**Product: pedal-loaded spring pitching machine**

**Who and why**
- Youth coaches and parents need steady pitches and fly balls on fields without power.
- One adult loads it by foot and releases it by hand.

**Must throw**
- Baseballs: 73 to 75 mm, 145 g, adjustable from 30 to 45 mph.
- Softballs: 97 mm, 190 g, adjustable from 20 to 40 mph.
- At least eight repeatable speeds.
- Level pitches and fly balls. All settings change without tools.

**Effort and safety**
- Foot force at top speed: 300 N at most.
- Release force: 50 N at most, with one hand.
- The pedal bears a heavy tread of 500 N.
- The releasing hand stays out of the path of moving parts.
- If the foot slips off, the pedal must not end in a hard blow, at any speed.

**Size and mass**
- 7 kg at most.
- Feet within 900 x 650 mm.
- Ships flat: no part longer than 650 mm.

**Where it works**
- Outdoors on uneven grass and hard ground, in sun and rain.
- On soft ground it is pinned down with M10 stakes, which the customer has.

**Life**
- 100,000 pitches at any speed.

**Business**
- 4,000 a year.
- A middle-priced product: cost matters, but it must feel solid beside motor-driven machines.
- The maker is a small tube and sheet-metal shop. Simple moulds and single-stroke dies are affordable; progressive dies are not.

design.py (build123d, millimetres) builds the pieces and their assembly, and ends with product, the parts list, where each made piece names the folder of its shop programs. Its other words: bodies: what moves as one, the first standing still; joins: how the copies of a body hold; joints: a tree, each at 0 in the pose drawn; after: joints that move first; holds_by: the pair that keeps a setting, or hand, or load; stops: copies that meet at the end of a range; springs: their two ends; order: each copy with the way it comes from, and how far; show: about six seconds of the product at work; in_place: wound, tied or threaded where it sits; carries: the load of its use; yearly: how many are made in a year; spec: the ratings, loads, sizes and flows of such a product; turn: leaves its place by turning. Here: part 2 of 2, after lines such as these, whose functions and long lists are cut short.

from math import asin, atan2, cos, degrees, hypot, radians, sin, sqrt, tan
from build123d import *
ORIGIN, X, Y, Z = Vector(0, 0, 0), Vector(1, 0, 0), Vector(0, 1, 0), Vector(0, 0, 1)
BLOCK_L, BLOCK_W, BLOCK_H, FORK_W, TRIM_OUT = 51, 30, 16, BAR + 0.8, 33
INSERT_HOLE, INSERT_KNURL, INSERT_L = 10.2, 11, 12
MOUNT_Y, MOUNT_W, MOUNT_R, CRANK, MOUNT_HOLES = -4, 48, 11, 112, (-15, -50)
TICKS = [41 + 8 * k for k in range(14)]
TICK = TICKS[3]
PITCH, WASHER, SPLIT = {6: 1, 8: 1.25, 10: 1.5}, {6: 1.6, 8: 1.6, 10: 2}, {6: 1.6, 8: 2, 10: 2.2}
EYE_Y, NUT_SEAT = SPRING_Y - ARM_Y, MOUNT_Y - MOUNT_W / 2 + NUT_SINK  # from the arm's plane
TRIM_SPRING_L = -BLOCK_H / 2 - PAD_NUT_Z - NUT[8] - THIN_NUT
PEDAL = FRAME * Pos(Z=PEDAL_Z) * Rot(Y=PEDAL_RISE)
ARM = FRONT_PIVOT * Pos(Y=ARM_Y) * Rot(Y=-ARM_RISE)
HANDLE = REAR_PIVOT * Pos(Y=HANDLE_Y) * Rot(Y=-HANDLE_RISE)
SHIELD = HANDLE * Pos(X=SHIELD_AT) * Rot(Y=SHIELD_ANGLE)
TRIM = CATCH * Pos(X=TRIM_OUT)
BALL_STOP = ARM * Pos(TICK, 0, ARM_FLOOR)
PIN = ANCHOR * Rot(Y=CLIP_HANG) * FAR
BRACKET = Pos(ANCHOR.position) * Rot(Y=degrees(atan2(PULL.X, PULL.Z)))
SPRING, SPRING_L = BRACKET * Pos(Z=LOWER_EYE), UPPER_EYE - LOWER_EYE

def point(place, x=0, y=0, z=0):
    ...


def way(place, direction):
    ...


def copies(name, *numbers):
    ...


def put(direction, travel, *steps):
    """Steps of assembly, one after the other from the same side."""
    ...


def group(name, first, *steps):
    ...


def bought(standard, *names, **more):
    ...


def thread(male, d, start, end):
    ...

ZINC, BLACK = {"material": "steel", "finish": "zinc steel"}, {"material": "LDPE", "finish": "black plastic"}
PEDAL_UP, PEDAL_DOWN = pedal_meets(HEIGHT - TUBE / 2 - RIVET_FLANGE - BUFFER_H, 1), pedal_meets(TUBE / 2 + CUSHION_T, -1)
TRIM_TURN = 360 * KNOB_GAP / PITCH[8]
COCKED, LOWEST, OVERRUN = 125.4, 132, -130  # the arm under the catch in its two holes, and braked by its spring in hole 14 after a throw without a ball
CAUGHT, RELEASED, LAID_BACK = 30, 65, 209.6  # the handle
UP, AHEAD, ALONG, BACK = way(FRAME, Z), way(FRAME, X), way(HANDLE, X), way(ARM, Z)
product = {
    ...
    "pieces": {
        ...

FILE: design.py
        **bought(f"heat-set insert M8 x {INSERT_L}, {INSERT_KNURL} over the knurl, for a hole of {INSERT_HOLE}", "Insert", threads=thread(False, 8, 0, -INSERT_L),
                 material="brass C360", finish="brass"),
        **bought("ISO7089 M10", "Pivot washer"),
        **bought("ISO7089 M8", "Leg washer", "Crank washer"),
        **bought("ISO7089 M6", "Frame washer", "Setting washer"),

        **bought("large washer ISO 7093 M10", "Fender washer", **ZINC),
        **bought("heavy washer DIN 7349 M6", "Arm washer", **ZINC),
        **bought("split lock washer DIN 127 M10", "Lock washer", **ZINC),
        **bought("split lock washer DIN 127 M8", "Knob washer", **ZINC),
        **bought("split lock washer DIN 127 M6", "Shield washer", **ZINC),
        **bought("ribbed plug for square tube 16 x 16", "Rail plug", **BLACK),
        **bought("ribbed plug for square tube 20 x 20", "Handle plug", **BLACK),
    },
    "bodies": {
        "frame": ["Bottom tube-1"],
        "pedal": ["Setting rail-1", "Plain rail-1", "Foot bar-1", "Traction strip-1", *copies("Rail plug", 1, 2, 3), "Pedal bolt-1",
                  *copies("Pivot washer", 1, 2), "Fender washer-1", "Lock washer-1", "Pivot nut-1", "Setting pin-1", "Setting washer-1", "Setting clip-1"],
        "bracket": [*copies("Bracket", 1, 2), "Bush-1", "Bracket bolt-1", "Bracket nut-1"],
        "handle": ["Handle-1", *copies("Handle plug", 1, 2), "Grip-1", "Shield bar-1", "Shield-1", *copies("Shield screw", 1, 2),
                   *copies("Shield washer", 1, 2), *copies("Acorn nut", 1, 2), "Catch block-1", *copies("Insert", 1, 2), "Knob washer-1", "Knob-1",
                   "Height screw-1"],
        "trim": ["Knob-2", "Trim screw-1", "Jam nut-1", "Pad nut-1", "Catch pad-1"],
        "arm": ["Mounting-1", "Arm-1", "Arm tip-1", *copies("Mounting bolt", 1, 2), "Tip bolt-1", *copies("Arm nut", 1, 2, 3),
                *copies("Arm washer", 1, 2), "Spring bolt-1", "Crank bush-1", "Crank washer-1", "Crank nut-1"],
        "ball stop": ["Ball stop-1", "Stop nut-1", "Pointer-1", "Thumb screw-1"],
    },
    "joins": [
        *[[a, b, "weld"] for a, b in (  # MIG fillets; the pedal's mitre is a butt seam
            ("Front post-1", "Bottom tube-1"), ("Rear post-1", "Bottom tube-1"), ("Pivot tube-1", "Front post-1"), ("Spigot-1", "Front post-1"),
            ("Spigot-2", "Rear post-1"), ("Spigot-3", "Back leg-1"), ("Stub-1", "Front leg-1"), ("Setting rail-1", "Foot bar-1"),
            ("Plain rail-1", "Foot bar-1"), ("Shield bar-1", "Handle-1"), ("Arm spacer-1", "Top frame-1"), ("Handle spacer-1", "Top frame-1"))],
        *[[a, b, "press"] for a, b in (
            ("Leg tip-1", "Front leg-1"), ("Leg tip-2", "Front leg-1"), ("Leg tip-3", "Back leg-1"), ("Grip-1", "Handle-1"), ("Handle plug-1", "Handle-1"),
            ("Rail plug-1", "Setting rail-1"), ("Rail plug-2", "Plain rail-1"), ("Rail plug-3", "Foot bar-1"), ("Handle plug-2", "Shield bar-1"))],
        *[[insert, "Catch block-1", "press"] for insert in copies("Insert", 1, 2)],  # heat-set: their knurls melt into the wall
        ["Rivet nut-1", "Top frame-1", "crimp"],  # upset behind the wall
        ["Setting clip-1", "Setting pin-1", "clamp"],
        ["Traction strip-1", "Foot bar-1", "glue"], ["Cushion-1", "Bottom tube-1", "glue"],
        ["Knob-1", "Height screw-1", "overmould"], ["Knob-2", "Trim screw-1", "overmould"], ["Catch pad-1", "Pad nut-1", "overmould"],
    ],
    "joints": [
        {"name": "handle", "type": "hinge", "on": "frame", "moves": "handle", "at": point(HANDLE), "axis": -Y, "range": [0, LAID_BACK],
         "holds_by": ["Rubber washer-1", "Handle-1"]},
        {"name": "arm", "type": "hinge", "on": "frame", "moves": "arm", "at": point(ARM), "axis": -Y, "range": [OVERRUN, LOWEST], "after": {"handle": RELEASED}},
        {"name": "pedal", "type": "hinge", "on": "frame", "moves": "pedal", "at": point(PEDAL), "axis": -Y, "range": [PEDAL_UP, PEDAL_DOWN],
         "after": {"handle": RELEASED, "arm": COCKED}, "holds_by": "hand"},  # the foot holds it down and the spring lifts it
        {"name": "bracket", "type": "hinge", "on": "pedal", "moves": "bracket", "at": point(BRACKET), "axis": -Y, "range": [-50, 40]},  # the spring lines it up
        {"name": "trim", "type": "screw", "on": "handle", "moves": "trim", "at": point(TRIM), "axis": ALONG, "pitch": PITCH[8],
         "range": [-TRIM_TURN, TRIM_TURN], "holds_by": ["Trim screw-1", "Insert-2"]},  # it goes on upward until its spring is solid
        {"name": "ball stop", "type": "slide", "on": "arm", "moves": "ball stop", "at": point(BALL_STOP), "axis": way(ARM, X),
         "range": [TICKS[0] - TICK, TICKS[-1] - TICK], "after": {"handle": RELEASED}, "holds_by": ["Pointer-1", "Arm-1"]},
    ],
    "stops": [
        {"joint": "handle", "at": 0, "between": ["Shield-1", "Arm-1"]},  # it leans on the resting arm, which gives way to a push
        {"joint": "handle", "at": LAID_BACK, "between": ["Shield-1", "Rear post-1"]},
        {"joint": "pedal", "at": PEDAL_DOWN, "between": ["Foot bar-1", "Cushion-1"]},
        {"joint": "pedal", "at": PEDAL_UP, "between": ["Foot bar-1", "Buffer-1"]},
        {"joint": "trim", "at": -TRIM_TURN, "between": ["Knob-2", "Catch block-1"]},
        {"joint": "ball stop", "at": TICKS[0] - TICK, "between": ["Thumb screw-1", "Arm-1"]},
        {"joint": "ball stop", "at": TICKS[-1] - TICK, "between": ["Ball stop-1", "Arm-1"]},
    ],
    "springs": [  # the main spring's upper eye swivels on its bush
        {"copy": "Main spring-1", "from": ["bracket", point(SPRING)], "to": ["arm", point(SPRING, z=SPRING_L)]},
        {"copy": "Trim spring-1", "from": ["trim", point(TRIM, z=-BLOCK_H / 2 - TRIM_SPRING_L)], "to": ["handle", point(TRIM, z=-BLOCK_H / 2)]},
    ],
    "order": [
        {"put": ["Front leg-1"]},
        *put(UP, 30, "Stub-1"),
        group("front post", "Front post-1", put(-Y, 60, "Pivot tube-1")),  # the frame's jig then takes the post by its pivot tube, so only one way up
        group("bottom frame", "Bottom tube-1", put(AHEAD, 40, "@front post"), put(UP, 50, "Rear post-1", copies("Spigot", 1, 2))),
        *put(UP, 70, "@bottom frame"),
        group("back leg", "Back leg-1", put(AHEAD, 50, "Spigot-3")),
        *put(-AHEAD, 80, "@back leg"),
        group("top frame", "Top frame-1", put(-Y, 40, ["Arm spacer-1", "Handle spacer-1"]), put(-UP, 30, "Rivet nut-1", "Buffer-1")),
        *put(UP, 280, "@top frame"),
        *put(AHEAD, 50, copies("Frame washer", 1, 5), "Frame bolt-1"),
        *put(-AHEAD, 50, copies("Frame washer", 2, 4), "Frame bolt-2", "Frame nut-1", "Leg tip-3"),
        *put(AHEAD, 50, "Frame nut-2"),
        *put(-Y, 60, ["Frame washer-3", "Leg washer-1"], ["Frame bolt-3", "Leg bolt-1"], "Leg tip-1"),
        *put(Y, 60, ["Frame washer-6", "Leg washer-2"], ["Frame nut-3", "Leg nut-1"], "Leg tip-2"),
        {"put": ["Cushion-1"], "in_place": "wound"},  # stuck three quarters of the way round
        group("pedal", "Foot bar-1", put(way(PEDAL, X), 30, ["Setting rail-1", "Plain rail-1"], copies("Rail plug", 1, 2)),
              put(Y, 20, "Rail plug-3"), put(way(PEDAL, Z), 10, "Traction strip-1")),
        {"put": ["@pedal"], "path": [AHEAD * -35, Y * -400]},
        *put(Y, 150, copies("Pivot washer", 1, 3, 4), ["Pedal bolt-1", "Handle bolt-1", "Arm bolt-1"]),
        *put(-Y, 30, "Fender washer-1", "Pivot washer-2", "Lock washer-1", "Pivot nut-1"),
        group("height knob", "Height screw-1", put(way(HANDLE, Z), 30, "Knob-1")),
        group("trim knob", "Trim screw-1", put(ALONG, 30, "Knob-2")),
        group("pad", "Pad nut-1", put(-ALONG, 20, "Catch pad-1")),
        group("catch", "Catch block-1", put(way(HANDLE, Z), 30, "Insert-1"), put(-ALONG, 20, "Insert-2"), put(ALONG, 60, "@trim knob"),
              put(-ALONG, 40, "Trim spring-1", "Jam nut-1", "@pad")),
        group("handle", "Handle-1", put(way(HANDLE, -Z), 30, "Shield bar-1", "@catch"), put(way(HANDLE, Z), 40, "Knob washer-1", "@height knob"),
              put(way(SHIELD, X), 160, "Handle plug-2", "Shield-1"), put(way(SHIELD, -Z), 80, copies("Shield screw", 1, 2)),
              put(way(SHIELD, Z), 20, copies("Shield washer", 1, 2), copies("Acorn nut", 1, 2)), put(ALONG, 120, "Grip-1"), put(-ALONG, 20, "Handle plug-1")),
        *put(-Y, 120, "Fender washer-2", "Journal-1", "Rubber washer-1", "@handle", "Rubber washer-2", "Fender washer-3", "Lock washer-2",
             "Pivot nut-2", "Pivot washer-5", "Sleeve-1"),
        group("tip", "Arm tip-1", put(Y, 30, "Tip bolt-1")),
        group("arm", "Arm-1", put(-BACK, 60, "@tip", ["Mounting-1", "Ball stop-1"], [*copies("Mounting bolt", 1, 2), "Stop nut-1"]),
              put(BACK, 40, "Pointer-1", copies("Arm washer", 1, 2), [*copies("Arm nut", 1, 2, 3), "Thumb screw-1"])),
        {"put": ["@arm"], "turn": {"at": point(ARM), "axis": Y, "angle": 60}, "from": -Y, "travel": 200},
        *put(-Y, 30, "Pivot washer-6", "Pivot nut-3"),
        group("spring", "Main spring-1", put(Y, 50, "Bush-1", "Bracket-2", "Bracket bolt-1"), put(-Y, 30, "Bracket-1", "Bracket nut-1")),
        *put(Y, 30, "Crank washer-1"),
        {"put": ["@spring"], "turn": {"at": point(ARM, -CRANK, EYE_Y), "axis": Y, "angle": 30}, "from": -AHEAD, "travel": 60},
        *put(-Y, 30, "Crank nut-1"),
        *put(Y, 100, "Crank bush-1", "Spring bolt-1"),
        {"put": ["Setting pin-1"], "path": [Y * 35, UP * 100, Y * 100]},
        *put(-Y, 30, "Setting washer-1"),
        *put(way(PIN, X), 30, "Setting clip-1"),
    ],
    "show": [
        {"move": {"handle": RELEASED}, "seconds": 0.7},
        {"move": {"arm": 35, "pedal": -0.5, "bracket": -15}, "seconds": 0.4},
        {"move": {"arm": COCKED, "pedal": PEDAL_UP, "bracket": -2}, "seconds": 0.8},
        {"move": {"handle": CAUGHT}, "seconds": 0.6},
        {"move": {"pedal": PEDAL_DOWN, "bracket": -27}, "seconds": 1.2},
        {"move": {"handle": RELEASED}, "seconds": 0.6},
        {"move": {"arm": -26, "bracket": 1}, "seconds": 0.3},
        {"move": {"arm": 15, "bracket": -13}, "seconds": 0.3},
        {"move": {"arm": 0, "pedal": 0, "bracket": 0}, "seconds": 0.5},
        {"move": {"handle": 0}, "seconds": 0.6},
    ],
    "carries": [{"on": ["Foot bar-1"], "newtons": 500}],
    "spec": {"loads": [{"joint": "pedal", "newtons": 500}, {"joint": "handle", "newtons": 100},
                       {"on": "Spring bolt-1", "newtons": 500, "way": way(BRACKET, -Z)}, {"on": "Catch pad-1", "newtons": 150, "way": ALONG}]},  # at top speed
}
